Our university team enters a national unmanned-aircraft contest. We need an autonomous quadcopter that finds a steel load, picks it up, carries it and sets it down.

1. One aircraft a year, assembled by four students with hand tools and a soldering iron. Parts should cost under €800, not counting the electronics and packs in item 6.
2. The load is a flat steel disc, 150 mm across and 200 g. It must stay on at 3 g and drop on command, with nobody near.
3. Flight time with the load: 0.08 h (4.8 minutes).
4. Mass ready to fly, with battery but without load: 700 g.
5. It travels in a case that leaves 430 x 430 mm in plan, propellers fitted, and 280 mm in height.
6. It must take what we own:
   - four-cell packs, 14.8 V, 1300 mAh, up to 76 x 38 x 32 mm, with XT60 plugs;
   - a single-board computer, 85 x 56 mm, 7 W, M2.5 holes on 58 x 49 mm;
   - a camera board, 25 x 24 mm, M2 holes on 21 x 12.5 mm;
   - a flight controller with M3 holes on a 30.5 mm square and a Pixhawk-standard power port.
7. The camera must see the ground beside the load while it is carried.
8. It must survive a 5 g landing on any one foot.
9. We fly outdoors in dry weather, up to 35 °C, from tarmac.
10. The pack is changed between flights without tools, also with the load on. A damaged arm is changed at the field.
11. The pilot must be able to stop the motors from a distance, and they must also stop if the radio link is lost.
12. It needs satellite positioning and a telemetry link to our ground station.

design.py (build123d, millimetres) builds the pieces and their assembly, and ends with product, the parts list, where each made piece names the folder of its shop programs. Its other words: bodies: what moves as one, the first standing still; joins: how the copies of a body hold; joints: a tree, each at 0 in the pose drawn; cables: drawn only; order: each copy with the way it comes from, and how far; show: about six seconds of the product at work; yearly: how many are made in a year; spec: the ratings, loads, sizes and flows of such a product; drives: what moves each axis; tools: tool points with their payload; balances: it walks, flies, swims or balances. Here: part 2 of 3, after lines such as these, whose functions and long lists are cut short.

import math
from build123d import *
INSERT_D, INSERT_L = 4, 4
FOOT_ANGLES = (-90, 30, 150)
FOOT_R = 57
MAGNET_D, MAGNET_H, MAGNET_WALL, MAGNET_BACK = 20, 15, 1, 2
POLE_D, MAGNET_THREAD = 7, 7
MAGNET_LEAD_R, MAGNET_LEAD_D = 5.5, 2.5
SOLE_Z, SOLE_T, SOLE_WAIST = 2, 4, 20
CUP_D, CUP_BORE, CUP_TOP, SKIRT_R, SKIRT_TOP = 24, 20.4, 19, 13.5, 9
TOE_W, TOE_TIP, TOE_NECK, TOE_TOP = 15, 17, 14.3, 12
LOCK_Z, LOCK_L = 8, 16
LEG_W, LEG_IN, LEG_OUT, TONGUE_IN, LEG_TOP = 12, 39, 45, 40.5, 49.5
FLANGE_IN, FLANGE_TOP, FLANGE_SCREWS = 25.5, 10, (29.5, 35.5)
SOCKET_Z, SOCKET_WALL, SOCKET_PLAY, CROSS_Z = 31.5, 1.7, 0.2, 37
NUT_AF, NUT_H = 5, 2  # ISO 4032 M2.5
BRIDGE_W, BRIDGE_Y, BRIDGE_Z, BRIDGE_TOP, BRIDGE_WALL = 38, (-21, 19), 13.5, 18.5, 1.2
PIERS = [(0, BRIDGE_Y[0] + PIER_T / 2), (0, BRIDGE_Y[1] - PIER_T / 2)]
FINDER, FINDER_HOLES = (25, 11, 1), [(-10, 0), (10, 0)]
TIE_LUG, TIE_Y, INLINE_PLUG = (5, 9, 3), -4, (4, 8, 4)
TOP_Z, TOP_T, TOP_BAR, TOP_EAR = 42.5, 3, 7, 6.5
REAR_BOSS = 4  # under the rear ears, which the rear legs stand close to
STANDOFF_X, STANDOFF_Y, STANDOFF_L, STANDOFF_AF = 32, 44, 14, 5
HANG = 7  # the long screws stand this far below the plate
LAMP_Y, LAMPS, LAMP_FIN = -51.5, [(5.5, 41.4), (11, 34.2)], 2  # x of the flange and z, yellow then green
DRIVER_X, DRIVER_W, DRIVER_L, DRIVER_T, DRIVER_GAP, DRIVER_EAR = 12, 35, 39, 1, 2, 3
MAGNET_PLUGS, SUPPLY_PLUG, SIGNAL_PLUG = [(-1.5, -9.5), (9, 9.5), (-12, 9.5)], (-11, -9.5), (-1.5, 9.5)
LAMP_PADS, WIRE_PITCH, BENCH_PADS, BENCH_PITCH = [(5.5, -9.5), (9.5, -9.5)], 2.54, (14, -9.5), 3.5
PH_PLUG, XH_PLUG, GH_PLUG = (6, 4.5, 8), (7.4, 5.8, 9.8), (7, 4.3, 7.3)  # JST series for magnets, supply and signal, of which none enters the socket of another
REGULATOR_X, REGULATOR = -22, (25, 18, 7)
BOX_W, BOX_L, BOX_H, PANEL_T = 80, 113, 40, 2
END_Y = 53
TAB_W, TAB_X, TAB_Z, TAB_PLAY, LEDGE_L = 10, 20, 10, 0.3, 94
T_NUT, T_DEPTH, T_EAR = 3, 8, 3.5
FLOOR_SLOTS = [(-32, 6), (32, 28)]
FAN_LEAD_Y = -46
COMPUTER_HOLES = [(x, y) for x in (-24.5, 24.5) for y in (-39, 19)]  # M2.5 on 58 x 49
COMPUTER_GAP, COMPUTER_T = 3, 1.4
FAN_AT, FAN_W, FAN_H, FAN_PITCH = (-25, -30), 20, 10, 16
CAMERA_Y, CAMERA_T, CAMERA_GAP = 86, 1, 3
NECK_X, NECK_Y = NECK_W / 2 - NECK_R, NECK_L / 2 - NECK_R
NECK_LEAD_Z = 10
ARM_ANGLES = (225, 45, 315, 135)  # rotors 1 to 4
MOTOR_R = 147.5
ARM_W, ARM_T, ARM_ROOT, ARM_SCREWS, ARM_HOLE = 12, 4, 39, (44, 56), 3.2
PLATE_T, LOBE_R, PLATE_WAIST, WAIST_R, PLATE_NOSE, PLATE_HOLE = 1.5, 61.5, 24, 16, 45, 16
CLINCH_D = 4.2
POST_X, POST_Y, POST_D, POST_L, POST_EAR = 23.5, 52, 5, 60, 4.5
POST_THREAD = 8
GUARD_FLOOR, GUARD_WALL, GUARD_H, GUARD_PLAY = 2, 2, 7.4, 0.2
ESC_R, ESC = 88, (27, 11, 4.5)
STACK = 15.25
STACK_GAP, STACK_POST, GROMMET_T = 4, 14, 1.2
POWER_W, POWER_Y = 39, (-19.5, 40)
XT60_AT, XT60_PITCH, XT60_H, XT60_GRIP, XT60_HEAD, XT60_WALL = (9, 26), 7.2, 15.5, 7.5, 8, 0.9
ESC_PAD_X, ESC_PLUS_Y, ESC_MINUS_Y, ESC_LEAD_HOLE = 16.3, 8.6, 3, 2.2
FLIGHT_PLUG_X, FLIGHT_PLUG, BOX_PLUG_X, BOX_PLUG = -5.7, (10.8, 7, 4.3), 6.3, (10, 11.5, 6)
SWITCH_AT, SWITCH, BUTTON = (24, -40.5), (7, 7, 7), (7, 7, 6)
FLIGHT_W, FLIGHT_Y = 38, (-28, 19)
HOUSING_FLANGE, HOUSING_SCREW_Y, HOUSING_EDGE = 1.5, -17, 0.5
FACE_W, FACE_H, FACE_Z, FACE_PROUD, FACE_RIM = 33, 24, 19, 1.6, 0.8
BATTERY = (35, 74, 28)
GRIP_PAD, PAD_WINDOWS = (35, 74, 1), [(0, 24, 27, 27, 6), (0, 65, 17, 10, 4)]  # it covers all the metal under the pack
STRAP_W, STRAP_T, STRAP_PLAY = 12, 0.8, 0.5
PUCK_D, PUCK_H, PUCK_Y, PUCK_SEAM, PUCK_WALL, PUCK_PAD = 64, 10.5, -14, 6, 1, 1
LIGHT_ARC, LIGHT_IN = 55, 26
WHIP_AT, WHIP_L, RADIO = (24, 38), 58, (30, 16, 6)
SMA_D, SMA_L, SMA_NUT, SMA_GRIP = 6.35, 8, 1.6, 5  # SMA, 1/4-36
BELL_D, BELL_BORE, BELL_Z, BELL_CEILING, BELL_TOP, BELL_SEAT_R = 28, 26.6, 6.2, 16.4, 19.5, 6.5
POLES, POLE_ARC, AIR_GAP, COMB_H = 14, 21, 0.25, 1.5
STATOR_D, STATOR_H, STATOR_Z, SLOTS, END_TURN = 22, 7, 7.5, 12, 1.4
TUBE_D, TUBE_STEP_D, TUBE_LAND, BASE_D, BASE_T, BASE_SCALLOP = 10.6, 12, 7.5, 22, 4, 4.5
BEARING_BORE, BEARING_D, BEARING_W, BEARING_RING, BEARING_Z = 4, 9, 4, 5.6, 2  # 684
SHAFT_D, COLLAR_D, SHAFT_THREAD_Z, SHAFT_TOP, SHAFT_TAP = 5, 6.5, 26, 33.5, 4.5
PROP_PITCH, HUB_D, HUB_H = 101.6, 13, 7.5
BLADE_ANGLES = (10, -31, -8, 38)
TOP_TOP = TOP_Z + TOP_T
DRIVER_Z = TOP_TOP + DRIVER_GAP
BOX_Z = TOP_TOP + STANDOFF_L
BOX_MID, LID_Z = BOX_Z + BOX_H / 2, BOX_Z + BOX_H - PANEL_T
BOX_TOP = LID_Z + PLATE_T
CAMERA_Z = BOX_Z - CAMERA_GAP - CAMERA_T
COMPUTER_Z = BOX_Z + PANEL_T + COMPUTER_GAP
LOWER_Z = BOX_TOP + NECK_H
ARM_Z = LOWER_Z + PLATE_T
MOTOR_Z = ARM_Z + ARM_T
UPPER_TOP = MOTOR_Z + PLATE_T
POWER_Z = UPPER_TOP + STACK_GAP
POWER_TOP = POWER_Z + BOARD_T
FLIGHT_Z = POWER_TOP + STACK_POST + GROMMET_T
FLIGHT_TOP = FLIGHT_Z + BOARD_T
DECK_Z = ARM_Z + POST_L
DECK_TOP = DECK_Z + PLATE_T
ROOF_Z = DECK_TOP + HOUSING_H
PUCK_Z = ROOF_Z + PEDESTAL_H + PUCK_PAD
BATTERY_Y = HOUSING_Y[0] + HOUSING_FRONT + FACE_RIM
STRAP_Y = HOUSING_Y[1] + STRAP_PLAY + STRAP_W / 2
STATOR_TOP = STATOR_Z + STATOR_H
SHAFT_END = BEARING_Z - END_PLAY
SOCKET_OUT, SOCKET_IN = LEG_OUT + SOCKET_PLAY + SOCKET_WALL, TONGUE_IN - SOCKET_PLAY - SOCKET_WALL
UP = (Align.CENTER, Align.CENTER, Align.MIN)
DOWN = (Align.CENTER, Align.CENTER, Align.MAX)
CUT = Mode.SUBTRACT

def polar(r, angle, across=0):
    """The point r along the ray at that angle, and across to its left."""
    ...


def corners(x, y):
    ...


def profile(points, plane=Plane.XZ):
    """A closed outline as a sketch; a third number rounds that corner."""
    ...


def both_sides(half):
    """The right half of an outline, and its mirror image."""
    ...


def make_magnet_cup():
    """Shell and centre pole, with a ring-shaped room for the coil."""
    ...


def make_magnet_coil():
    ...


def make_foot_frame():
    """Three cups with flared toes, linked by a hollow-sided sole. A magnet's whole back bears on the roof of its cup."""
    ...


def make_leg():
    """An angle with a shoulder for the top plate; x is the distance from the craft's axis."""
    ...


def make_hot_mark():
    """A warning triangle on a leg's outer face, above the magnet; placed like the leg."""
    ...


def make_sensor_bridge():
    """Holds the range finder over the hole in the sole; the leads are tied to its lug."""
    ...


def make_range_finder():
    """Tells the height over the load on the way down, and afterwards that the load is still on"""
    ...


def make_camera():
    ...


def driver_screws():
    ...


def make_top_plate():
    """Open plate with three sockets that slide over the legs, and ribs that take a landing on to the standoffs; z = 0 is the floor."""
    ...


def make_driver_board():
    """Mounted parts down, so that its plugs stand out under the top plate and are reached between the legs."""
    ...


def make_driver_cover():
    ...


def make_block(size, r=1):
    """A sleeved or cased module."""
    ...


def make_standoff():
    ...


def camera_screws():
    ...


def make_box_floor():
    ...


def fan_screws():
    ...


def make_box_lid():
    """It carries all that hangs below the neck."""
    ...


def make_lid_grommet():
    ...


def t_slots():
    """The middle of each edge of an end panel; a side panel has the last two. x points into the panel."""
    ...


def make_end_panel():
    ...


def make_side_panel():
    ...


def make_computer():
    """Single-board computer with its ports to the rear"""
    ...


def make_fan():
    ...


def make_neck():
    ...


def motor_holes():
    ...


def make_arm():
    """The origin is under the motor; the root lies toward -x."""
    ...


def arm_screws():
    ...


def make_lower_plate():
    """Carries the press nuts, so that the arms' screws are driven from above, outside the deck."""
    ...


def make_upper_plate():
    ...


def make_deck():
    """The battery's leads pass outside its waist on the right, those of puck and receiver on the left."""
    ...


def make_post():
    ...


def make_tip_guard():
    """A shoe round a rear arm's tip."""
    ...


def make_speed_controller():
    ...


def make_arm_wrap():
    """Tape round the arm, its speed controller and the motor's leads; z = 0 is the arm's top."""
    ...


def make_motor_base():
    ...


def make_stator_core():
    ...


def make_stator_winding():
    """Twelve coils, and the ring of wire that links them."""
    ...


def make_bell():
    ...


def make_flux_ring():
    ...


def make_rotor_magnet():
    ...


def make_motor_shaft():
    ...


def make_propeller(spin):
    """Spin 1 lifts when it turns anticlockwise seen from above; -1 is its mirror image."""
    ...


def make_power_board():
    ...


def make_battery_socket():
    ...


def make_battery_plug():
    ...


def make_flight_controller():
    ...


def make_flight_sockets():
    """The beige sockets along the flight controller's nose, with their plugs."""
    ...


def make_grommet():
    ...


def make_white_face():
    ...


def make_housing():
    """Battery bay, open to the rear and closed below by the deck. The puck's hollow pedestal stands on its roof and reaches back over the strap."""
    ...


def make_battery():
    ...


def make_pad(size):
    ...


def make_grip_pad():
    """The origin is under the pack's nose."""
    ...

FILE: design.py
def make_strap():
    """Round the battery and the deck's waist; z = 0 is the deck's underside."""
    def loop(t):
        half, top = BATTERY[0] / 2 + t, PLATE_T + GRIP_PAD[2] + BATTERY[2] + t
        return profile(both_sides([(half, -t, 0.05 + t), (half, top, 2.5 + t)]))

    with BuildPart() as strap:
        extrude(loop(STRAP_T), STRAP_W / 2, both=True)
        extrude(loop(0), STRAP_W / 2, both=True, mode=CUT)
    return strap.part


def light_section():
    r = PUCK_D / 2
    return profile([(LIGHT_IN, 0), (r, 0, 1.5), (r, PUCK_SEAM), (r - PUCK_WALL, PUCK_SEAM), (r - PUCK_WALL, PUCK_WALL), (LIGHT_IN, PUCK_WALL)])


def light_angles():
    return (-5, 185 - LIGHT_ARC)


def make_puck_light():
    with BuildPart() as light:
        revolve(light_section(), Axis.Z, LIGHT_ARC)
    return light.part


def make_puck_base():
    r = PUCK_D / 2
    with BuildPart() as base:
        revolve(profile([(0, 0), (r, 0, 1.5), (r, PUCK_SEAM), (r - PUCK_WALL, PUCK_SEAM), (r - PUCK_WALL, PUCK_WALL), (0, PUCK_WALL)]), Axis.Z)
        for a in light_angles():
            revolve(profile([(LIGHT_IN, -1), (r + 1, -1), (r + 1, PUCK_H), (LIGHT_IN, PUCK_H)], Plane.XZ.rotated((0, 0, a))), Axis.Z, LIGHT_ARC, mode=CUT)
    return base.part


def make_puck_lid():
    r, wall = PUCK_D / 2, PUCK_WALL
    with BuildPart() as lid:
        revolve(profile([(r - wall, PUCK_SEAM), (r, PUCK_SEAM), (r, PUCK_H, 3.5), (0, PUCK_H), (0, PUCK_H - wall), (r - wall, PUCK_H - wall, 2.5)]), Axis.Z)
    return lid.part


def make_puck_board():
    """Satellite receiver and compass under a ceramic patch antenna"""
    with BuildPart() as board:
        with Locations((0, 0, PUCK_WALL)):
            Box(16, 12, 2.4, align=UP)
        with Locations((0, 0, PUCK_WALL + 2.4)):
            Cylinder(LIGHT_IN, 0.8, align=UP)
            Box(25, 25, 4.8, align=UP)
    return board.part


def make_radio():
    """Telemetry radio; the origin is the foot of its SMA socket, on the deck's underside."""
    with BuildPart() as radio:
        with Locations((5 - RADIO[0] / 2, RADIO[1] / 2 - 5, 0)):
            Box(*RADIO, align=DOWN)
        Cylinder(SMA_D / 2, SMA_L, align=UP)
    return radio.part


def make_whip():
    with BuildPart() as whip:
        revolve(profile([(SMA_D / 2, 0), (4, 0), (4, 7.5), (2.3, 10.5), (2.3, WHIP_L - 14), (2.9, WHIP_L - 12), (2.9, WHIP_L, 1.5), (0, WHIP_L), (0, SMA_GRIP), (SMA_D / 2, SMA_GRIP)]), Axis.Z)
    return whip.part


# ---------------------------------------------------------------- standard parts

HEADS = {"ISO4762": {2: (3.8, 2), 3: (5.5, 3)}, "ISO7380": {2.5: (4.7, 1.4), 3: (5.7, 1.65)}, "ISO7045": {2: (4, 1.6), 2.5: (5, 2.1), 3: (5.6, 2.4)}, "TAPPING": {2.2: (4.2, 1.8)}}


def make_screw(kind, d, length):
    across, high = HEADS[kind][d]
    r = across / 2
    crown = [(r, high - 0.1 * d), (r - 0.1 * d, high)] if kind == "ISO4762" else [(r, 0.15 * high), (0.85 * r, 0.55 * high), (0.45 * r, high)] if kind == "ISO7380" else [(r, 0.45 * high), (0.57 * r, high)]
    with BuildPart() as screw:
        revolve(profile([(0, -length), (0.38 * d, -length), (d / 2, 0.12 * d - length), (d / 2, 0), (r, 0), *crown, (0, high)]), Axis.Z)
        with BuildSketch(Plane.XY.offset(high)):
            RegularPolygon(0.36 * d, 6)
        extrude(amount=-0.55 * high, mode=CUT)
    return screw.part


def make_nut(d, flats, high, collar=0):
    with BuildPart() as nut:
        with BuildSketch():
            RegularPolygon(flats / 2, 6, major_radius=False)
        extrude(amount=high)
        if collar:
            Cylinder(0.46 * flats, high + collar, align=UP)
        Hole(d / 2)
    return nut.part


def make_ring(bore, outside, high, z=0):
    with BuildPart() as ring:
        with BuildSketch(Plane.XY.offset(z)):
            Circle(outside / 2)
            Circle(bore / 2, mode=CUT)
        extrude(amount=high)
    return ring.part


def make_press_nut():
    with BuildPart() as nut:
        revolve(profile([(1.5, -0.9), (CLINCH_D / 2, -0.9), (CLINCH_D / 2, 0), (3.15, 0), (3.15, 1.5), (1.5, 1.5)]), Axis.Z)
    return nut.part


def make_set_screw():
    with BuildPart() as screw:
        Cylinder(1.5, LOCK_L, align=DOWN)
        with BuildSketch():
            RegularPolygon(0.87, 6)
        extrude(amount=-2, mode=CUT)
    return screw.part


def make_lamp():
    with BuildPart() as lamp:
        revolve(profile([(0, 0), (2.9, 0), (2.9, 1), (2.5, 1), (2.5, 8.6, 2.4), (0, 8.6)]), Axis.Z)
        Box(3, 0.5, 4, align=DOWN)
    return lamp.part


# ---------------------------------------------------------------- places

FLIP = Rot(180, 0, 0)
FEET = [Rot(0, 0, a) * Pos(FOOT_R, 0, 0) for a in FOOT_ANGLES]
RAYS = [Rot(0, 0, a) for a in FOOT_ANGLES]
ARMS = [Rot(0, 0, a) * Pos(0, 0, MOTOR_Z) for a in ARM_ANGLES]
MOTORS = [arm * Pos(MOTOR_R, 0, 0) for arm in ARMS]
ROTORS = [Pos(*polar(MOTOR_R, a), MOTOR_Z) * Rot(0, 0, b) for a, b in zip(ARM_ANGLES, BLADE_ANGLES)]
FRONT, REAR = (0, 2), (1, 3)
BEARING_LEVELS = (BEARING_Z, STATOR_TOP - BEARING_W)
ENDS = [Pos(0, y, BOX_MID) * Rot(90, 0, 0) for y in (-END_Y, END_Y)]
SIDES = [Rot(0, 0, a) * Pos(0, (PANEL_T - BOX_W) / 2, BOX_MID) * Rot(90, 0, 0) for a in (-90, 90)]
T_PLACES = [panel * slot * Rot(0, 90, 0) for panels, first in ((ENDS, 0), (SIDES, 2)) for panel in panels for slot in t_slots()[first:]]  # z points into the panel: left, right, floor, lid
LOCK = FEET[1] * Pos(0, 0, LOCK_Z) * Rot(0, 90, 0)
PUCK = Pos(0, PUCK_Y, PUCK_Z)
BENCH_PLUG, BALANCE_PLUG, FINDER_PLUG = (127.5, -40, 13), (27, 16, 168), (20, 0, 28.5)


def at(points, z, turn=Location()):
    return [Pos(x, y, z) * turn for x, y in points]


if __name__ == "__main__":
    cap3x8, cap3x10, cap2x4, cap2x10, cap2x14 = (make_screw("ISO4762", d, l) for d, l in ((3, 8), (3, 10), (2, 4), (2, 10), (2, 14)))
    button3x6, button3x10, button25x8, button25x12 = (make_screw("ISO7380", d, l) for d, l in ((3, 6), (3, 10), (2.5, 8), (2.5, 12)))
    pan2x10, pan25x10, pan3x10, pan3x14, pan3x16 = (make_screw("ISO7045", d, l) for d, l in ((2, 10), (2.5, 10), (3, 10), (3, 14), (3, 16)))
    tapping9, tapping13 = make_screw("TAPPING", 2.2, 9.5), make_screw("TAPPING", 2.2, 13)
    nut2, nut25, thin_nut, prop_nut = make_nut(2, 4, 1.6), make_nut(2.5, NUT_AF, NUT_H), make_nut(3, 5.5, 1.5), make_nut(SHAFT_D, 8, 4.7, 1.5)
    insert, press_nut, lamp, grommet = make_ring(3, INSERT_D, INSERT_L, -INSERT_L), make_press_nut(), make_lamp(), make_grommet()
    inner_ring, outer_ring = make_ring(BEARING_BORE, BEARING_RING, BEARING_W), make_ring(6, BEARING_D, BEARING_W)
    shaft_washer, foot_washer, camera_spacer = make_ring(2.2, 5, 0.3), make_ring(3.2, 7, 0.5), make_ring(2.2, 4, CAMERA_GAP)
    driver_spacer, computer_spacer, stack_spacer, stack_post = make_ring(2.4, 4.5, DRIVER_GAP), make_ring(2.7, 5, COMPUTER_GAP), make_nut(3, 5.5, STACK_GAP), make_nut(3, 5.5, STACK_POST)
    cup, coil, leg, hot_mark, standoff = make_magnet_cup(), make_magnet_coil(), make_leg(), make_hot_mark(), make_standoff()
    end_panel, side_panel, arm, post, guard = make_end_panel(), make_side_panel(), make_arm(), make_post(), make_tip_guard()
    esc, wrap, light = make_speed_controller(), make_arm_wrap(), make_puck_light()
    base, core, winding, bell, ring, magnet, shaft = make_motor_base(), make_stator_core(), make_stator_winding(), make_bell(), make_flux_ring(), make_rotor_magnet(), make_motor_shaft()
    left_prop, right_prop, ph_plug = make_propeller(1), make_propeller(-1), make_block(PH_PLUG, 0.4)
    housing_holes = [(s * POST_X, HOUSING_SCREW_Y) for s in (-1, 1)]
    assembly = Compound(children=[
        Pos(0, 0, LOWER_Z) * make_lower_plate(),  # Lower plate-1
        Pos(0, 0, MOTOR_Z) * make_upper_plate(),  # Upper plate-1
        *[m * Pos(0, 0, -ARM_T) * arm for m in MOTORS],  # Arm
        *[p * button3x10 for p in at(arm_screws(), UPPER_TOP)],  # Arm screw
        *[p * press_nut for p in at(arm_screws(), LOWER_Z, FLIP)],  # Press nut
        *[a * Pos(ESC_R, 0, 0) * esc for a in ARMS],  # Speed controller
        *[a * wrap for a in ARMS],  # Arm wrap
        *[MOTORS[k] * Pos(0, 0, -ARM_T - GUARD_FLOOR) * guard for k in REAR],  # Tip guard
        *[MOTORS[k] * p * cap3x8 for k in FRONT for p in at(motor_holes(), -ARM_T, FLIP)],  # Front motor screw
        *[MOTORS[k] * p * cap3x10 for k in REAR for p in at(motor_holes(), -ARM_T - GUARD_FLOOR, FLIP)],  # Rear motor screw
        *[m * base for m in MOTORS],  # Motor base
        *[m * core for m in MOTORS],  # Stator core
        *[m * winding for m in MOTORS],  # Stator winding
        *[m * Pos(0, 0, z) * outer_ring for m in MOTORS for z in BEARING_LEVELS],  # Bearing outer ring
        *[m * Pos(0, 0, z) * inner_ring for m in MOTORS for z in BEARING_LEVELS],  # Bearing inner ring
        *[r * bell for r in ROTORS],  # Bell
        *[r * ring for r in ROTORS],  # Flux ring
        *[r * Rot(0, 0, 360 * k / POLES) * magnet for r in ROTORS for k in range(POLES)],  # Rotor magnet
        *[r * shaft for r in ROTORS],  # Motor shaft
        *[r * Pos(0, 0, SHAFT_END - 0.3) * shaft_washer for r in ROTORS],  # Shaft washer
        *[r * Pos(0, 0, SHAFT_END - 0.3) * FLIP * cap2x4 for r in ROTORS],  # Shaft screw
        *[r * Pos(0, 0, BELL_TOP) * left_prop for r in ROTORS[:2]],  # Propeller CCW
        *[r * Pos(0, 0, BELL_TOP) * right_prop for r in ROTORS[2:]],  # Propeller CW
        *[r * Pos(0, 0, BELL_TOP + HUB_H) * prop_nut for r in ROTORS],  # Propeller nut
        *[p * pan3x14 for p in at(corners(STACK, STACK), MOTOR_Z, FLIP)],  # Stack screw
        *[p * stack_spacer for p in at(corners(STACK, STACK), UPPER_TOP)],  # Stack spacer
        Pos(0, 0, POWER_Z) * make_power_board(),  # Power board-1
        Pos(*XT60_AT, POWER_TOP) * make_battery_socket(),  # Battery socket-1
        Pos(*XT60_AT, POWER_TOP) * make_battery_plug(),  # Battery plug-1
        Pos(FLIGHT_PLUG_X, POWER_Y[0] + FLIGHT_PLUG[1] / 2 - 1.5, POWER_TOP) * make_block(FLIGHT_PLUG, 0.4),  # Flight connector-1
        Pos(BOX_PLUG_X, POWER_Y[0] + BOX_PLUG[1] / 2 - 1.5, POWER_TOP) * make_block(BOX_PLUG, 0.4),  # Box connector-1
        *[p * stack_post for p in at(corners(STACK, STACK), POWER_TOP)],  # Stack post
        Pos(0, 0, FLIGHT_Z) * make_flight_controller(),  # Flight controller-1
        Pos(0, 0, FLIGHT_TOP) * make_flight_sockets(),  # Flight sockets-1
        *[p * grommet for p in at(corners(STACK, STACK), FLIGHT_Z)],  # Grommet
        *[p * pan3x10 for p in at(corners(STACK, STACK), FLIGHT_TOP + GROMMET_T)],  # Flight screw
        Pos(*SWITCH_AT, ARM_Z) * make_block(SWITCH),  # Arming switch-1
        Pos(*SWITCH_AT, ARM_Z + SWITCH[2]) * make_block(BUTTON, 2),  # Arming button-1
        *[p * post for p in at(corners(POST_X, POST_Y), ARM_Z)],  # Post
        *[p * button3x6 for p in at(corners(POST_X, POST_Y), LOWER_Z, FLIP)],  # Post screw
        Pos(0, 0, DECK_Z) * make_deck(),  # Deck-1
        *[Pos(x, y, DECK_TOP + HOUSING_FLANGE * (y < 0)) * cap3x8 for x, y in corners(POST_X, POST_Y)],  # Deck screw
        Pos(0, 0, DECK_TOP) * make_housing(),  # Housing-1
        *[p * button3x6 for p in at(housing_holes, DECK_TOP + HOUSING_FLANGE)],  # Housing screw
        *[p * thin_nut for p in at(housing_holes, DECK_Z, FLIP)],  # Housing nut
        Pos(0, BATTERY_Y, DECK_TOP + FACE_Z) * Rot(90, 0, 0) * make_white_face(),  # White face-1
        Pos(0, BATTERY_Y, DECK_TOP) * make_grip_pad(),  # Grip pad-1
        Pos(0, BATTERY_Y, DECK_TOP + GRIP_PAD[2]) * make_battery(),  # Battery-1
        Pos(0, STRAP_Y, DECK_Z) * make_strap(),  # Battery strap-1
        Pos(*BALANCE_PLUG) * make_block((5, 13, 7), 0.6),  # Balance plug-1
        Pos(0, PUCK_Y, ROOF_Z) * make_block((14, 22, 5)),  # Receiver-1
        Pos(0, PUCK_Y, PUCK_Z - PUCK_PAD) * make_pad((26, 26, PUCK_PAD)),  # Puck pad-1
        PUCK * make_puck_base(),  # Puck base-1
        PUCK * make_puck_lid(),  # Puck lid-1
        PUCK * make_puck_board(),  # Puck board-1
        *[PUCK * Rot(0, 0, a) * light for a in light_angles()],  # Puck light
        Pos(*WHIP_AT, DECK_Z) * make_radio(),  # Telemetry radio-1
        Pos(*WHIP_AT, DECK_TOP) * make_nut(SMA_D, 8, SMA_NUT),  # Radio nut-1
        Pos(*WHIP_AT, DECK_TOP + SMA_NUT) * make_whip(),  # Whip-1
        Pos(0, 0, BOX_TOP) * make_neck(),  # Neck-1
        *[p * insert for p in at(corners(NECK_X, NECK_Y), LOWER_Z) + at(corners(NECK_X, NECK_Y), BOX_TOP, FLIP)],  # Neck insert
        *[p * button3x6 for p in at(corners(NECK_X, NECK_Y), ARM_Z) + at(corners(NECK_X, NECK_Y), LID_Z, FLIP)],  # Neck screw
        Pos(0, 0, LID_Z) * make_box_lid(),  # Box lid-1
        Pos(0, 0, LID_Z) * make_lid_grommet(),  # Lid grommet-1
        Pos(0, 0, BOX_Z) * make_box_floor(),  # Box floor-1
        *[e * Pos(0, 0, -PANEL_T / 2) * end_panel for e in ENDS],  # End panel
        *[s * Pos(0, 0, -PANEL_T / 2) * side_panel for s in SIDES],  # Side panel
        *[p * Pos(0, 0, T_NUT) * nut25 for p in T_PLACES],  # Box nut
        *[p * Pos(0, 0, -PLATE_T if p.position.Z > BOX_MID + TAB_Z else -PANEL_T) * FLIP * button25x8 for p in T_PLACES],  # Box screw
        Pos(*FAN_AT, BOX_TOP) * make_fan(),  # Fan-1
        *[p * cap2x14 for p in at(fan_screws(), BOX_TOP + FAN_H)],  # Fan screw
        *[p * nut2 for p in at(fan_screws(), LID_Z, FLIP)],  # Fan nut
        Pos(0, 0, COMPUTER_Z) * make_computer(),  # Mission computer-1
        *[p * computer_spacer for p in at(COMPUTER_HOLES, BOX_Z + PANEL_T)],  # Computer spacer
        *[p * pan25x10 for p in at(COMPUTER_HOLES, BOX_Z, FLIP)],  # Computer screw
        *[p * nut25 for p in at(COMPUTER_HOLES, COMPUTER_Z + COMPUTER_T)],  # Computer nut
        *[p * standoff for p in at(corners(STANDOFF_X, STANDOFF_Y), TOP_TOP)],  # Standoff
        *[p * button3x6 for p in at(corners(STANDOFF_X, STANDOFF_Y), BOX_Z + PANEL_T)],  # Floor screw
        *[p * pan3x16 for p in at(corners(STANDOFF_X, STANDOFF_Y), TOP_Z - HANG, FLIP)],  # Long screw
        *[Pos(x, y, TOP_Z - REAR_BOSS * (y > 0)) * FLIP * thin_nut for x, y in corners(STANDOFF_X, STANDOFF_Y)],  # Jam nut
        Location() * make_top_plate(),  # Top plate-1
        Pos(DRIVER_X, 0, DRIVER_Z + DRIVER_T) * FLIP * make_driver_board(),  # Driver board-1
        *[Pos(DRIVER_X + x, y, DRIVER_Z) * FLIP * ph_plug for x, y in MAGNET_PLUGS],  # Driver connector
        Pos(DRIVER_X, 0, DRIVER_Z) * Pos(SUPPLY_PLUG) * FLIP * make_block(XH_PLUG, 0.4),  # Supply connector-1
        Pos(DRIVER_X, 0, DRIVER_Z) * Pos(SIGNAL_PLUG) * FLIP * make_block(GH_PLUG, 0.4),  # Signal connector-1
        Pos(DRIVER_X, 0, TOP_TOP) * make_driver_cover(),  # Driver cover-1
        *[p * driver_spacer for p in at(driver_screws(), TOP_TOP)],  # Driver spacer
        *[p * tapping13 for p in at(driver_screws(), TOP_Z, FLIP)],  # Driver screw
        Pos(REGULATOR_X, 0, TOP_TOP) * make_block(REGULATOR),  # Magnet regulator-1
        Pos(LAMPS[0][0] + 1, LAMP_Y, LAMPS[0][1]) * Rot(0, -90, 0) * lamp,  # Yellow lamp-1
        Pos(LAMPS[1][0] + 1, LAMP_Y, LAMPS[1][1]) * Rot(0, -90, 0) * lamp,  # Green lamp-1
        Pos(*BENCH_PLUG) * make_block((4, 6, 13), 0.6),  # Bench plug-1
        Location() * make_foot_frame(),  # Foot frame-1
        *[r * hot_mark for r in RAYS],  # Hot mark
        *[r * leg for r in RAYS],  # Leg
        *[r * Pos(s, 0, FLANGE_TOP) * button25x8 for r in RAYS for s in FLANGE_SCREWS],  # Leg screw
        *[r * Pos(s, 0, SOLE_Z) * Rot(0, 0, 30) * nut25 for r in RAYS for s in FLANGE_SCREWS],  # Leg nut
        *[r * Pos(SOCKET_OUT, 0, CROSS_Z) * Rot(0, 90, 0) * button25x12 for r in RAYS],  # Cross screw
        *[r * Pos(SOCKET_IN, 0, CROSS_Z) * Rot(0, -90, 0) * nut25 for r in RAYS],  # Cross nut
        *[f * cup for f in FEET],  # Magnet cup
        *[f * coil for f in FEET],  # Magnet coil
        *[f * Pos(0, 0, CUP_TOP) * foot_washer for f in FEET],  # Magnet washer
        *[f * Pos(0, 0, CUP_TOP + 0.5) * cap3x8 for f in FEET],  # Magnet screw
        LOCK * Pos(0, 0, TOE_NECK) * insert,  # Lock insert-1
        LOCK * Pos(0, 0, MAGNET_D / 2 + LOCK_L) * make_set_screw(),  # Lock screw-1
        Location() * make_sensor_bridge(),  # Sensor bridge-1
        *[p * tapping9 for p in at(PIERS, SOLE_Z + SOLE_T / 2, FLIP)],  # Bridge screw
        Pos(0, 0, BRIDGE_Z) * make_range_finder(),  # Range finder-1
        *[p * cap2x10 for p in at(FINDER_HOLES, BRIDGE_Z, FLIP)],  # Finder screw
        *[p * nut2 for p in at(FINDER_HOLES, BRIDGE_TOP)],  # Finder nut
        Pos(*FINDER_PLUG) * make_block(INLINE_PLUG, 0.4),  # Finder plug-1
        Pos(0, CAMERA_Y, CAMERA_Z) * make_camera(),  # Camera-1
        *[p * camera_spacer for p in at(camera_screws(), CAMERA_Z + CAMERA_T)],  # Camera spacer
        *[p * pan2x10 for p in at(camera_screws(), CAMERA_Z, FLIP)],  # Camera screw
        *[p * nut2 for p in at(camera_screws(), BOX_Z + PANEL_T)],  # Camera nut
    ])


# ---------------------------------------------------------------- product

RED, BLACK = "#c8141e plastic", "#171717 plastic"
ANODISED = "#1a1a1c anodised"
PRINTED, PLATE, HARD_PLATE = "PETG", "aluminium 6061-T6", "aluminium 7075-T6"
MOTOR_UNIT = "brushless outrunner motor 2207, balanced, 1700 rpm/V, 36 A peak"
MAGNET_UNIT = "pot electromagnet 20 x 15, 12 V 3 W, holds 25 N"
FLIGHT_UNIT = "flight controller 5 V 1.5 W with gyroscopes, accelerometers and barometer"
SWITCH_UNIT = "arming push button 5 V"
PUCK_UNIT = "satellite receiver and compass puck 5 V 0.5 W"


def made(name, material, finish, **more):
    return {name: {"folder": name.lower().replace(" ", "_"), "material": material, "finish": finish, **more}}


def bought(name, what, finish=None, material=None, grams=None, **more):
    given = {"finish": finish, "material": material, "grams": grams}
    return {name: {"bought": what, **{k: v for k, v in given.items() if v}, **more}}


def thread(male, d, pitch, z0, z1, xy=(0, 0)):
    return {"male": male, "d": d, "pitch": pitch, "from": [*xy, z0], "to": [*xy, z1]}


def copies(name, *numbers):
    return [f"{name}-{k}" for k in numbers]


def every(name, count, first=1):
    return copies(name, *range(first, first + count))


BLACK_FASTENERS = {"Arm screw": "ISO7380 M3x10", "Front motor screw": "ISO4762 M3x8", "Rear motor screw": "ISO4762 M3x10", "Post screw": "ISO7380 M3x6", "Deck screw": "ISO4762 M3x8",
                   "Housing screw": "ISO7380 M3x6", "Housing nut": "ISO4035 M3", "Neck screw": "ISO7380 M3x6", "Box screw": "ISO7380 M2.5x8", "Fan screw": "ISO4762 M2x14", "Fan nut": "ISO4032 M2",
                   "Floor screw": "ISO7380 M3x6", "Long screw": "ISO7045 M3x16", "Jam nut": "ISO4035 M3", "Driver screw": "TAPPING 2.2x13",
                   "Leg screw": "ISO7380 M2.5x8", "Leg nut": "ISO4032 M2.5", "Cross screw": "ISO7380 M2.5x12", "Cross nut": "ISO4032 M2.5", "Lock screw": "ISO4026 M3x16", "Bridge screw": "TAPPING 2.2x9.5",
                   "Finder screw": "ISO4762 M2x10", "Finder nut": "ISO4032 M2"}

PIECES = {
    **made("Lower plate", PLATE, ANODISED), **made("Upper plate", PLATE, ANODISED), **made("Deck", PLATE, ANODISED), **made("Arm", HARD_PLATE, ANODISED), **made("Box lid", HARD_PLATE, ANODISED),
    **made("Box floor", "ABS", BLACK), **made("End panel", "ABS", BLACK), **made("Side panel", "ABS", BLACK),
    **made("Foot frame", PRINTED, RED), **made("Leg", PRINTED, RED), **made("Top plate", PRINTED, RED), **made("Sensor bridge", PRINTED, RED),
    **made("Driver cover", PRINTED, "#7c0d14 plastic"), **made("Neck", PRINTED, "#a01018 plastic"), **made("Tip guard", PRINTED, RED),
    **made("Housing", PRINTED, BLACK), **made("White face", PRINTED, "#eef0ea plastic"),
    **made("Grip pad", "rubber", "black rubber"),
    **made("Power board", "FR4", BLACK), **made("Driver board", "FR4", RED),
    **bought("Motor base", MOTOR_UNIT, ANODISED, "aluminium", 3.1, threads=[thread(False, 3, 0.5, 0, BASE_T, hole) for hole in motor_holes()]),
    **bought("Stator core", MOTOR_UNIT, "#3f5a48 paint", "steel", 7.5), **bought("Stator winding", MOTOR_UNIT, "copper", "copper", 4),
    **bought("Bearing outer ring", MOTOR_UNIT, "steel", "steel", 0.7), **bought("Bearing inner ring", MOTOR_UNIT, "steel", "steel", 0.3),
    **bought("Bell", MOTOR_UNIT, ANODISED, "aluminium", 3.5), **bought("Flux ring", MOTOR_UNIT, "brass", "steel", 3.7), **bought("Rotor magnet", MOTOR_UNIT, "nickel", "neodymium", 0.28),
    **bought("Motor shaft", MOTOR_UNIT, "stainless steel", "steel", 3.4, threads=[thread(True, SHAFT_D, 0.8, SHAFT_TOP, SHAFT_THREAD_Z)]),
    **bought("Shaft washer", MOTOR_UNIT, "brass", "brass", 0.04), **bought("Shaft screw", MOTOR_UNIT, "blackened steel", "steel", 0.25),
    **bought("Magnet cup", MAGNET_UNIT, "zinc steel", "steel", 14, threads=[thread(False, 3, 0.5, MAGNET_H, MAGNET_H - MAGNET_THREAD)]), **bought("Magnet coil", MAGNET_UNIT, "copper", "copper", 7),
    **bought("Post", "round aluminium spacer M3 x 60, tapped at both ends", ANODISED, "aluminium", 2.9, threads=[thread(False, 3, 0.5, 0, POST_THREAD), thread(False, 3, 0.5, POST_L, POST_L - POST_THREAD)]),
    **bought("Standoff", "brass hexagon spacer M3 x 14", "brass", "brass", 1.7, threads=[thread(False, 3, 0.5, 0, STANDOFF_L)]),
    **bought("Propeller CCW", "propeller 7 x 4, three blades, anticlockwise", "clear", "PC", 6), **bought("Propeller CW", "propeller 7 x 4, three blades, clockwise", "clear", "PC", 6),
    **bought("Propeller nut", "aluminium propeller locknut M5 with nylon insert", "aluminium", "aluminium", 0.55, threads=[thread(False, SHAFT_D, 0.8, 0, 4.7)]),
    **bought("Speed controller", "multirotor speed controller 35 A, 45 A peak, 4 cells, with current limit", BLACK, "FR4", 4),
    **bought("Arm wrap", "self-amalgamating rubber tape", "black rubber", "rubber", 1, flexible=True),
    **bought("Flight controller", FLIGHT_UNIT, "#20242c plastic", "FR4", 8), **bought("Flight sockets", FLIGHT_UNIT, "#d9c9a3 plastic", "PA6", 1.5),
    **bought("Arming switch", SWITCH_UNIT, BLACK, "PA6", 0.5), **bought("Arming button", SWITCH_UNIT, "#2aa7d0 plastic", "PC", 0.2),
    **bought("Grommet", "rubber damping grommet M3", RED, "silicone", 0.1),
    **bought("Stack screw", "nylon pan screw M3x14", BLACK, "PA6", 0.16, threads=[thread(True, 3, 0.5, 0, -14)]),
    **bought("Flight screw", "nylon pan screw M3x10", BLACK, "PA6", 0.13, threads=[thread(True, 3, 0.5, 0, -10)]),
    **bought("Stack post", "nylon hexagon spacer M3 x 14", BLACK, "PA6", 0.3, threads=[thread(False, 3, 0.5, 0, STACK_POST)]),
    **bought("Stack spacer", "nylon hexagon spacer M3 x 4", BLACK, "PA6", 0.1, threads=[thread(False, 3, 0.5, 0, STACK_GAP)]),  # makes a stud of its screw, so that the boards come off from above
    **bought("Computer spacer", "nylon spacer 2.7 x 5 x 3", BLACK, "PA6", 0.05), **bought("Driver spacer", "nylon spacer 2.4 x 4.5 x 2", BLACK, "PA6", 0.03), **bought("Camera spacer", "nylon spacer 2.2 x 4 x 3", BLACK, "PA6", 0.03),
    **bought("Computer screw", "nylon pan screw M2.5x10", BLACK, "PA6", 0.1, threads=[thread(True, 2.5, 0.45, 0, -10)]), **bought("Computer nut", "nylon nut M2.5", BLACK, "PA6", 0.04, threads=[thread(False, 2.5, 0.45, 0, NUT_H)]),
    **bought("Camera screw", "nylon pan screw M2x10", BLACK, "PA6", 0.06, threads=[thread(True, 2, 0.4, 0, -10)]), **bought("Camera nut", "nylon nut M2", BLACK, "PA6", 0.02, threads=[thread(False, 2, 0.4, 0, 1.6)]),
    **bought("Lid grommet", "rubber grommet for a 16 mm hole", "black rubber", "rubber", 0.6),
    **bought("Battery", "LiPo battery, 4 cells, 14.8 V 1300 mAh 120C, up to 76 x 38 x 32, with balance lead", BLACK, "lithium polymer", 145),
    **bought("Battery socket", "XT60 board connector 60 A, 180 A peak", RED, "PA6", 3.3), **bought("Battery plug", "XT60 lead connector 60 A, 180 A peak", RED, "PA6", 3.3),
    **bought("Flight connector", "JST GH socket and plug, 6 ways", "#d9c9a3 plastic", "PA6", 0.3), **bought("Box connector", "JST XH socket and plug, 3 ways, 3 A", RED, "PA6", 0.5),
    **bought("Driver connector", "JST PH socket and plug, 2 ways, 2 A", "white plastic", "PA6", 0.2), **bought("Supply connector", "JST XH socket and plug, 2 ways, 3 A", "white plastic", "PA6", 0.3),
    **bought("Signal connector", "JST GH socket and plug, 3 ways", "#d9c9a3 plastic", "PA6", 0.15), **bought("Finder plug", "JST SH wire-to-wire plug and socket, 4 ways", "white plastic", "PA6", 0.1),

    **bought("Balance plug", "JST XH plug, 5 ways", "white plastic", "PA6", 0.4), **bought("Bench plug", "JST RCY plug, 2 ways, 3 A", RED, "PA6", 0.4),
    **bought("Battery strap", "hook-and-loop strap 12 mm", "black fabric", "fabric", 1.5, flexible=True),
    **bought("Receiver", "radio control receiver 2.4 GHz 5 V with ceramic antenna", BLACK, "FR4", 1.5),
    **bought("Puck pad", "double-sided foam tape 1 mm", "black rubber", "foam", 0.2),
    **bought("Hot mark", "hot-surface warning sticker, triangle 9 x 8, black on yellow", "#f2c500 plastic", "PC", 0.01),
    **bought("Puck base", PUCK_UNIT, BLACK, "ABS", 4), **bought("Puck lid", PUCK_UNIT, BLACK, "ABS", 4), **bought("Puck board", PUCK_UNIT, "#1d4a2c plastic", "FR4", 12), **bought("Puck light", PUCK_UNIT, "#2cf07a plastic", "PC", 0.3),
    **bought("Telemetry radio", "telemetry radio 868 MHz 5 V 0.5 W", BLACK, "FR4", 4, threads=[thread(True, SMA_D, 0.7, 0, SMA_L)]),
    **bought("Radio nut", "SMA panel nut 1/4-36", "brass", "brass", 0.3, threads=[thread(False, SMA_D, 0.7, 0, SMA_NUT)]),
    **bought("Whip", "whip antenna 868 MHz, SMA", BLACK, "ABS", 3, threads=[thread(False, SMA_D, 0.7, 0, SMA_GRIP)]),  # fed through the radio's socket
    **bought("Mission computer", "single-board computer 85 x 56, 5 V 7 W, with heat sink", "#1f6b35 plastic", "FR4", 42),
    **bought("Fan", "fan 20 x 20 x 10, 5 V 0.5 W", BLACK, "PBT", 4),
    **bought("Camera", "camera module 5 megapixel, 25 x 24", "#1f6b35 plastic", "FR4", 3),
    **bought("Range finder", "time-of-flight distance sensor board 25 x 11, 3.3 V", "#4a2a78 plastic", "FR4", 0.8),
    **bought("Magnet regulator", "step-down regulator module 12 V 1.5 A, sleeved, with plugs", BLACK, "FR4", 3),
    **bought("Yellow lamp", "LED 5", "#e0b52a plastic"), **bought("Green lamp", "LED 5", "#14a04a plastic"),
    **bought("Press nut", "CLINCH M3", "blackened steel"), **bought("Neck insert", "INSERT M3x4"), **bought("Lock insert", "INSERT M3x4"),
    **bought("Magnet washer", "ISO7089 M3"), **bought("Magnet screw", "ISO4762 M3x8", "stainless steel"), **bought("Box nut", "ISO4032 M2.5", "zinc steel"),
    **{name: {"bought": what, "finish": "blackened steel"} for name, what in BLACK_FASTENERS.items()},
}

ROTOR_NAMES = [f"rotor {k}" for k in (1, 2, 3, 4)]
PROPELLERS = every("Propeller CCW", 2) + every("Propeller CW", 2)
DRIVER_SOCKETS = [*every("Driver connector", 3), "Supply connector-1", "Signal connector-1"]


def spinning_copies(k):
    return [*(f"{name}-{k}" for name in ("Bell", "Flux ring", "Motor shaft", "Shaft washer", "Shaft screw")), *copies("Bearing inner ring", 2 * k - 1, 2 * k), *every("Rotor magnet", POLES, POLES * (k - 1) + 1)]


def rotor_copies(k):
    return [*spinning_copies(k), PROPELLERS[k - 1], f"Propeller nut-{k}"]


def motor_copies(k):
    """All of one motor, as it comes."""
    return [*(f"{name}-{k}" for name in ("Motor base", "Stator core", "Stator winding")), *copies("Bearing outer ring", 2 * k - 1, 2 * k), *spinning_copies(k)]


ABOVE, BELOW, AHEAD, BEHIND, LEFT, RIGHT = [0, 0, 1], [0, 0, -1], [0, -1, 0], [0, 1, 0], [-1, 0, 0], [1, 0, 0]


def put(names, way=None, travel=30):
    step = {"put": names if isinstance(names, list) else [names]}
    return {**step, "from": way, "travel": travel} if way else step


def group(name, *steps):
    return {"group": name, "steps": list(steps)}


def arm_group(k):
    """One arm with its motor, and at the rear its guard."""
    rear = k - 1 in REAR
    nth = (REAR if rear else FRONT).index(k - 1)
    return group(f"arm {k}", put(f"Arm-{k}"), put(motor_copies(k), ABOVE), *([put(f"Tip guard-{nth + 1}", BELOW)] if rear else []),
                 put(every("Rear motor screw" if rear else "Front motor screw", 4, 4 * nth + 1), BELOW))


def ray(angle, sign=1):
    return [*polar(sign, angle), 0]


# Every steel screw and nut is set with a threadlocker that spares plastics; the propeller nuts lock by their nylon
# The speed controllers' eight supply leads are soldered to the power board on the bench, with both its faces free; the controllers come to the frame hanging on it, and stay on it when an arm is changed.
ORDER = [
    *(arm_group(k) for k in (1, 2, 3, 4)),
    group("neck", put("Neck-1"), put(every("Neck insert", 4), ABOVE), put(every("Neck insert", 4, 5), BELOW)),
    group("power", put("Power board-1"), put(["Battery socket-1", "Flight connector-1", "Box connector-1"], ABOVE)),
    group("driver board", put("Driver board-1"), put(DRIVER_SOCKETS, BELOW)),
    group("flight", put(["Flight controller-1", "Flight sockets-1"]), put(every("Grommet", 4), ABOVE)),
    group("stack", put("Upper plate-1"), put(every("Stack screw", 4), BELOW), put(every("Stack spacer", 4), ABOVE), put("@power", ABOVE), put(every("Stack post", 4), ABOVE)),
    group("housing", put("Housing-1"), put("White face-1", BEHIND, 80), put("Receiver-1", BEHIND, 40)),
    group("tower", put("Deck-1"), put("Grip pad-1", ABOVE), put("@housing", ABOVE), put(every("Housing screw", 2), ABOVE), put(every("Housing nut", 2), BELOW), put("Telemetry radio-1", BELOW), put("Radio nut-1", ABOVE), put("Whip-1", ABOVE)),
    group("box top", put("Box lid-1"), put("Lid grommet-1", ABOVE), put("Fan-1", ABOVE), put(every("Fan screw", 2), ABOVE), put(every("Fan nut", 2), BELOW), put(every("End panel", 2), BELOW),
          put(every("Box nut", 4), AHEAD), put(every("Box nut", 4, 5), BEHIND), put(copies("Box screw", 4, 8), ABOVE)),
    group("box bottom", put("Box floor-1"), put(every("Standoff", 4), BELOW), put(every("Floor screw", 4), ABOVE), put(every("Computer spacer", 4), ABOVE), put("Mission computer-1", ABOVE),
          put(every("Computer screw", 4), BELOW), put(every("Computer nut", 4), ABOVE), put(every("Camera spacer", 4), BELOW), put("Camera-1", BELOW), put(every("Camera screw", 4), BELOW), put(every("Camera nut", 4), ABOVE)),
    group("bridge", put("Sensor bridge-1"), put("Range finder-1", BELOW), put(every("Finder screw", 2), BELOW), put(every("Finder nut", 2), ABOVE)),
    group("driver", put("Top plate-1"), put(every("Driver spacer", 2), ABOVE), put("@driver board", ABOVE), put("Driver cover-1", ABOVE), put(every("Driver screw", 2), BELOW), put("Magnet regulator-1", ABOVE)),
    group("pick-up", put("Foot frame-1"), put("Lock insert-1", ray(FOOT_ANGLES[1])), *(put([f"Magnet cup-{k}", f"Magnet coil-{k}"], BELOW) for k in (1, 2, 3)), put(every("Magnet washer", 3), ABOVE), put(every("Magnet screw", 3), ABOVE),
          put("Lock screw-1", ray(FOOT_ANGLES[1])), put(every("Leg", 3), ABOVE), put(every("Leg nut", 6), BELOW), put(every("Leg screw", 6), ABOVE), *(put(f"Hot mark-{k}", ray(a)) for k, a in enumerate(FOOT_ANGLES, 1)), put("@bridge", ABOVE, 50), put(every("Bridge screw", 2), BELOW),
          put("@driver", ABOVE), *(step for k, a in enumerate(FOOT_ANGLES, 1) for step in (put(f"Cross screw-{k}", ray(a)), put(f"Cross nut-{k}", ray(a, -1), 8))),
          {"put": ["Yellow lamp-1", "Green lamp-1"], "path": [[15, 0, 0], [0, -35, 0]]}),
    put("Lower plate-1"), put(every("Press nut", 8), BELOW), put("@neck", BELOW), put(every("Neck screw", 4), ABOVE), *(put(f"@arm {k}", ABOVE) for k in (1, 2, 3, 4)), put("@stack", ABOVE), put(every("Arm screw", 8), ABOVE),
    put(every("Speed controller", 4), ABOVE), {"put": every("Arm wrap", 4), "in_place": "wound"}, put("@flight", ABOVE), put(every("Flight screw", 4), ABOVE),
    put(["Arming switch-1", "Arming button-1"], ABOVE), put(every("Post", 4), ABOVE), put(every("Post screw", 4), BELOW), put("@tower", ABOVE), put(every("Deck screw", 4), ABOVE),
    put("Puck pad-1", ABOVE), put(["Puck base-1", "Puck lid-1", "Puck board-1", *every("Puck light", 2)], ABOVE),
    put("@box top", BELOW), put(every("Neck screw", 4, 5), BELOW, 50), put("@box bottom", BELOW, 40), put(copies("Box screw", 3, 7), BELOW),
    put("Side panel-1", LEFT), put(copies("Box nut", 9, 10), LEFT), put(copies("Box screw", 1, 5), LEFT), put("Side panel-2", RIGHT), put(copies("Box nut", 11, 12), RIGHT), put(copies("Box screw", 2, 6), RIGHT),
    put(copies("Box screw", 9, 11), BELOW), put(copies("Box screw", 10, 12), ABOVE),
    put("@pick-up", BELOW), put(every("Jam nut", 4), BELOW, 50), put(every("Long screw", 4), BELOW, 50), put(["Bench plug-1", "Finder plug-1"], RIGHT, 60),
    put("Battery-1", BEHIND, 130), {"put": ["Battery strap-1"], "in_place": "wound"}, {"put": ["Battery plug-1"], "path": [[0, 0, 10], [20, 0, 0], [0, -26, 0], [60, 0, 0]]}, put("Balance plug-1", RIGHT),
    put(PROPELLERS, ABOVE), put(every("Propeller nut", 4), ABOVE),
]

INSULATION = {"red": "#d81e26 plastic", "black": BLACK, "white": "#e6e6e0 plastic"}


def lead(d, colour, *points, start=None, end=None):
    """A cable on the frame, smooth through its points; start and end are its directions at the two terminals."""
    spots = [Vector(p) for p in points]
    legs = [(b - a).normalized() for a, b in zip(spots, spots[1:])]
    ways = [Vector(start) if start else legs[0], *(a + b for a, b in zip(legs, legs[1:])), Vector(end) if end else legs[-1]]
    return {"d": d, "finish": INSULATION[colour], "through": [["frame", list(p), list(w.normalized())] for p, w in zip(spots, ways)]}


def pair(d, colours, offset, *points, **ends):
    """Two wires side by side."""
    return [lead(d, colour, *(Vector(p) + Vector(offset) * side for p in points), **ends) for colour, side in zip(colours, (1, -1))]


def arm_leads(angle):
    """Supply and signal pass beside the arm's screws."""
    sx, sy = (math.copysign(1, v) for v in polar(1, angle))
    inner, outer, hand = ESC_R - ESC[0] / 2, ESC_R + ESC[0] / 2, -sx * sy

    def on(r, across, z):
        return (*polar(r, angle, across * hand), MOTOR_Z + z)

    return [
        lead(2.2, "red", (sx * ESC_PAD_X, sy * ESC_PLUS_Y, POWER_TOP), (sx * 24, sy * 15, POWER_TOP + 5), on(44, -4.8, 6), on(59, -4.6, 4.6), on(69, -2.6, 2.6), on(inner, -2.6, 2), start=(0.6 * sx, 0.3 * sy, 1)),
        lead(2.2, "black", (sx * ESC_PAD_X, sy * ESC_MINUS_Y, POWER_TOP), (sx * 25, sy * 10, POWER_TOP + 5), on(43, 5.5, 6), on(59, 4.6, 4.6), on(69, 2.6, 2.6), on(inner, 2.6, 2), start=(0.6 * sx, 0.3 * sy, 1)),
        lead(1.4, "white", (sx * 17.5, sy * 6, FLIGHT_TOP + 2.5), (sx * 26, sy * 13, FLIGHT_Z - 1), on(43, 5, 10), on(59, 4, 6.8), on(69, 0, 3.6), on(inner, 0, 2.4), start=(sx, 0, 0)),
        *(lead(1.6, "black", on(outer, t, 1.1), on(MOTOR_R - 19, t, 1.1), on(MOTOR_R - 14.6, t, 1.4), on(MOTOR_R - 9.4, t, STATOR_Z - END_TURN + 0.2), end=ABOVE) for t in (-1.9, 0, 1.9)),
    ]


def plug(place, size):
    return DRIVER_X + place[0], place[1], DRIVER_Z - size[2]


def magnet_leads(k, *via):
    """A pair from the plug, sleeved from the side of the leg into the cup."""
    def on(r, across, z):
        return (*polar(r, FOOT_ANGLES[k], across), z)

    sleeve, outward = on(LEG_OUT, LEG_W / 2 + 2, CUP_TOP + 2), ray(FOOT_ANGLES[k])
    return [*pair(0.8, ("red", "black"), (0.3, 0.3, 0.2), plug(MAGNET_PLUGS[k], PH_PLUG), *via, sleeve, start=BELOW, end=outward),
            lead(2.2, "black", sleeve, on(FOOT_R - 3.5, MAGNET_LEAD_R + 0.5, CUP_TOP + 4), on(FOOT_R, MAGNET_LEAD_R, CUP_TOP + 1), on(FOOT_R, MAGNET_LEAD_R, MAGNET_H), on(FOOT_R, MAGNET_LEAD_R, MAGNET_H - MAGNET_BACK), start=outward, end=BELOW)]


def lamp_leads(k, colours, *via):
    (x, z), (px, py) = LAMPS[k], LAMP_PADS[k]
    return pair(0.8, colours, (0, WIRE_PITCH / 2, 0), (x + 5, LAMP_Y, z), (x + 9, LAMP_Y, z), *via, (DRIVER_X + px, py, TOP_Z), (DRIVER_X + px, py, DRIVER_Z), start=RIGHT, end=ABOVE)


def bench_lead(colour, side, sleeve, *via):
    """From its pad through the cover's notch and a sleeved splice to the free plug."""
    x, y = DRIVER_X + BENCH_PADS[0], BENCH_PADS[1] + side * BENCH_PITCH / 2
    top = (BENCH_PLUG[0], BENCH_PLUG[1] + side * 1.3, BENCH_PLUG[2] + 13)
    along = list(Vector(sleeve[1]) - Vector(sleeve[0]))
    return [lead(1.6, colour, (x, y, DRIVER_Z), *((x + run, y, TOP_TOP + DRIVER_GAP / 2) for run in (2, 7, 14)), sleeve[0], start=(1, 0, -1), end=along), lead(4, "black", *sleeve), lead(1.9, colour, sleeve[1], *via, top, start=along, end=BELOW)]


SLEEVE = [(-9, -42, POWER_TOP), (0.5, -38, POWER_TOP + 9.5)]
HEADER_X, HEADER_Z = -24.5, COMPUTER_Z + COMPUTER_T + 8.5
BATTERY_END, BATTERY_TOP, PLUG_TOP = BATTERY_Y + BATTERY[1], DECK_TOP + GRIP_PAD[2] + BATTERY[2], POWER_TOP + XT60_H + XT60_HEAD
ARCH = [(BOX_PLUG_X, POWER_Y[0] - 1.5, POWER_TOP + 3), (11, -38, POWER_TOP + 3), (10, -52, UPPER_TOP + 3), (4, -57, LOWER_Z + 1), (-0.5, -47, BOX_TOP + NECK_LEAD_Z + 1), (0, -24, BOX_TOP + NECK_LEAD_Z + 0.5), (0, -12, BOX_TOP + NECK_LEAD_Z), (0, -2, BOX_TOP - 1)]

# Supply rails
#   14.8 V from the four-cell pack (156 A) through the XT60 plug and a 0.25 milliohm shunt: 8 A to hover, 60 A for good, 144 A for two seconds. As in any multirotor, no fuse lies in the motors' feed.
#     Four speed controllers, each limited to 36 A, on a red and a black 18 AWG lead, with a white signal lead from the flight controller and three phase leads to its motor.
#   5 V, 2 A from a converter of its own on the power board: flight controller, with receiver, telemetry radio and puck. It works down to 6 V in.
#     Its lead runs pin for pin between two Pixhawk-standard power ports: 1 and 2 carry 5 V, 3 the current's signal, 4 the voltage's, 5 and 6 ground.
#   5 V, 3 A from a second converter behind a 2 A fuse, through the red arch: the computer, with camera, range finder and fan.
#   12 V, 0.75 A from the magnet regulator, itself fed at 14.8 V through a 2 A fuse and the red arch: the driver board, which switches three 3 W coils on the computer's signal and lights two lamps.
#     The free red plug feeds the same rail through a diode on the bench.
#   Nothing cuts the motors off in the air, neither in the pack nor in the speed controllers: the flight controller reads voltage and current, and lands at 14 V at rest or with 1000 mAh drawn.
#   Stop: the radio's kill channel, or its loss, disarms the flight controller from a distance, and each speed controller stops by itself 0.3 s after its signal ends, as when the flight controller hangs.
#     The arming button only allows arming, and the XT60 plug cuts everything; a hand goes to both only with the rotors still. There are no brakes or encoders.
CABLES = [
    *(cable for a in ARM_ANGLES for cable in arm_leads(a)),
    lead(4, "red", (10, BATTERY_END, BATTERY_TOP - 4), (19, 22, BATTERY_TOP - 2), (22.5, 23, BATTERY_TOP - 14), (22.5, 23, DECK_Z), (17, 24.5, PLUG_TOP + 11), (XT60_AT[0] + XT60_PITCH / 2, XT60_AT[1], PLUG_TOP), start=(0.7, 1, 0.3), end=BELOW),
    lead(4, "black", (4, BATTERY_END, BATTERY_TOP - 5), (15, 28, BATTERY_TOP - 10), (22, 28.3, DECK_Z), (10, 29, PLUG_TOP + 13), (XT60_AT[0] - XT60_PITCH / 2, XT60_AT[1], PLUG_TOP), start=(0.4, 1, 0), end=BELOW),
    lead(2, "red", (14, BATTERY_END, DECK_TOP + 12), (19, 18, DECK_TOP + 11), (26, 17, DECK_TOP + 3), (*BALANCE_PLUG[:2], BALANCE_PLUG[2] + 7), start=(1, 0.8, 0), end=BELOW),
    lead(2.5, "red", (FLIGHT_PLUG_X, POWER_Y[0] - 1.5, POWER_TOP + 2), (-12, -32, POWER_Z), (-13, -41, POWER_Z - 2), SLEEVE[0], start=AHEAD, end=(1, 0.4, 1)), lead(5, "red", *SLEEVE),
    lead(2.5, "red", SLEEVE[1], (1, -35, FLIGHT_TOP), (-4, FLIGHT_Y[0] + 0.5, FLIGHT_TOP + 3.2), start=(1, 0.4, 1), end=BEHIND),
    *pair(0.9, ("red", "white"), (0, 0, 0.5), (SWITCH_AT[0] - SWITCH[0] / 2, SWITCH_AT[1], ARM_Z + 4), (17, -43, UPPER_TOP + 2), (17, -43, POWER_TOP + 8), (9, -36, FLIGHT_TOP + 1), (6.5, FLIGHT_Y[0] + 0.5, FLIGHT_TOP + 3.2), start=LEFT, end=BEHIND),
    lead(3, "black", (-12.5, FLIGHT_Y[0] + 0.5, FLIGHT_TOP + 3.2), (-16, -39, FLIGHT_TOP + 11), (-21, -32, DECK_Z - 10), (-24, -6, DECK_Z - 8), (-25, 10, DECK_TOP + 4), (-22, 9, ROOF_Z), (-16, 4, PUCK_Z), start=AHEAD, end=ABOVE),
    lead(1.6, "white", (0, PUCK_Y + 11, ROOF_Z + 2.5), (-4, 7, ROOF_Z + 2.5), (-17, 13, ROOF_Z + 2), (-23, 14, ROOF_Z - 8), (-23, 14, DECK_Z), (-18, 8, FLIGHT_TOP + 14), (-14.5, 5, FLIGHT_TOP + 4.5), start=BEHIND, end=BELOW),
    lead(1.6, "black", (0.5, WHIP_AT[1] - 5, DECK_Z - 3), (0.5, 22, DECK_Z - 12), (1, 15, FLIGHT_TOP + 4.5), start=AHEAD, end=BELOW),
    lead(1.6, "white", (-17.5, 0, FLIGHT_TOP + 2.5), (-26, 0, FLIGHT_Z - 6), (-26, 0.5, ARM_Z), (-16, 0.8, BOX_TOP + NECK_LEAD_Z - 2), (-4, 2.5, BOX_TOP + 4), (-3, 2.5, LID_Z - 2), (-12, 0, BOX_MID + 12), (-23, -14, BOX_MID + 3), (HEADER_X, -22, HEADER_Z), start=LEFT, end=BELOW),
    lead(2.8, "red", *(Vector(p) - Vector(1.3, 0, 0) for p in ARCH), (-9, -4, BOX_MID + 9), (-21, -20, BOX_MID + 6), (HEADER_X, -32, HEADER_Z), start=AHEAD, end=BELOW),
    lead(2.4, "red", *(Vector(p) + Vector(1.4, 0, 0) for p in ARCH), (-6, 5, BOX_MID + 8), (-24, 7, BOX_MID + 2), (*FLOOR_SLOTS[0], COMPUTER_Z + 4), (*FLOOR_SLOTS[0], TOP_TOP + REGULATOR[2]), start=AHEAD, end=BELOW),
    *pair(0.9, ("red", "black"), (0.5, 0, 0), (FAN_AT[0], FAN_AT[1] - FAN_W / 2, BOX_TOP + 4), (FAN_AT[0], FAN_LEAD_Y, BOX_TOP - 1), (HEADER_X, -35, HEADER_Z), start=AHEAD, end=BELOW),
    *pair(0.9, ("white", "black"), (0, 0.5, 0), (HEADER_X, 14.5, HEADER_Z), (-28.5, 13.5, HEADER_Z + 4), (FLOOR_SLOTS[0][0], 12.5, HEADER_Z - 1), (FLOOR_SLOTS[0][0], 12.5, BOX_Z), (-24, 24, TOP_TOP + 4), (-12, 27, TOP_Z - 3), (5, 17, SOCKET_Z + 1), plug(SIGNAL_PLUG, GH_PLUG), start=ABOVE, end=ABOVE),
    lead(0.5, "white", (0, CAMERA_Y - 9.25, BOX_Z - 1.8), (4, 62, BOX_Z - 2), (17, 44, BOX_Z - 2), (29, 31, BOX_Z - 2), (*FLOOR_SLOTS[1], BOX_Z + 1), (*FLOOR_SLOTS[1], COMPUTER_Z + 2), (30, 14, HEADER_Z + 2), (20, 3, HEADER_Z + 3), (16.5, 2.5, HEADER_Z - 3), start=AHEAD, end=BELOW),
    lead(1.2, "white", (0, 0, BRIDGE_Z + FINDER[2] + 4.3), (4, -5, BRIDGE_TOP + 5), (16, TIE_Y - 4, BRIDGE_TOP + 5), Vector(FINDER_PLUG) + (0, -INLINE_PLUG[1] / 2, 2), start=ABOVE, end=BEHIND),
    lead(1.2, "white", Vector(FINDER_PLUG) + (0, INLINE_PLUG[1] / 2, 2), (14, 19, SOCKET_Z - 1), (-9, 31, TOP_Z - 4), (-21, 27, TOP_TOP + 4), (-28, 13, BOX_Z - 4), (FLOOR_SLOTS[0][0], 9.5, BOX_Z + 1), (FLOOR_SLOTS[0][0], 9.5, HEADER_Z - 1), (-28.5, 10, HEADER_Z + 4), (HEADER_X, 10, HEADER_Z), start=BEHIND, end=BELOW),
    *pair(1, ("red", "black"), (0.6, 0, 0), (-15, -REGULATOR[1] / 2, TOP_TOP + 3.5), (-15, -14, TOP_Z + 1), (-11, -13, CROSS_Z - 2), (-3, -10, CROSS_Z - 4), plug(SUPPLY_PLUG, XH_PLUG), start=AHEAD, end=ABOVE),
    *magnet_leads(0, (11.5, -13, SOCKET_Z), (10, -25, CUP_TOP + 4)),
    *magnet_leads(1, (22, 13, SOCKET_Z + 1), (25, 22, CUP_TOP + 6)),
    *magnet_leads(2, (-4, 8, SOCKET_Z), (-24, 4, CUP_TOP + 4)),
    *lamp_leads(0, ("red", "white"), (19.5, -48.5, CROSS_Z), (21, -40, SOCKET_Z + 2), (19, -22, SOCKET_Z - 1), (17.5, -12, SOCKET_Z + 2)),
    *lamp_leads(1, ("white", "black"), (24, -42, SOCKET_Z - 2), (26, -22, SOCKET_Z - 6), (21, -11, SOCKET_Z - 1)),
    *bench_lead("red", 1, [(45, -13, 48.5), (60, -24, 56.5)], (80, -30, 59.5), (99, -35, 55.5), (118, -39, 41)),
    *bench_lead("black", -1, [(46, -17, 43), (61, -25, 34)], (70, -27, 34), (85, -30, 41.5), (111, -36, 41), (124, -40.5, 36)),
]

product = {
    "name": "Student competition quadcopter with a three-magnet pick-up",
    "yearly": 1,
    "pieces": PIECES,
    "bodies": {"frame": [], **{name: rotor_copies(k) for k, name in enumerate(ROTOR_NAMES, 1)}},
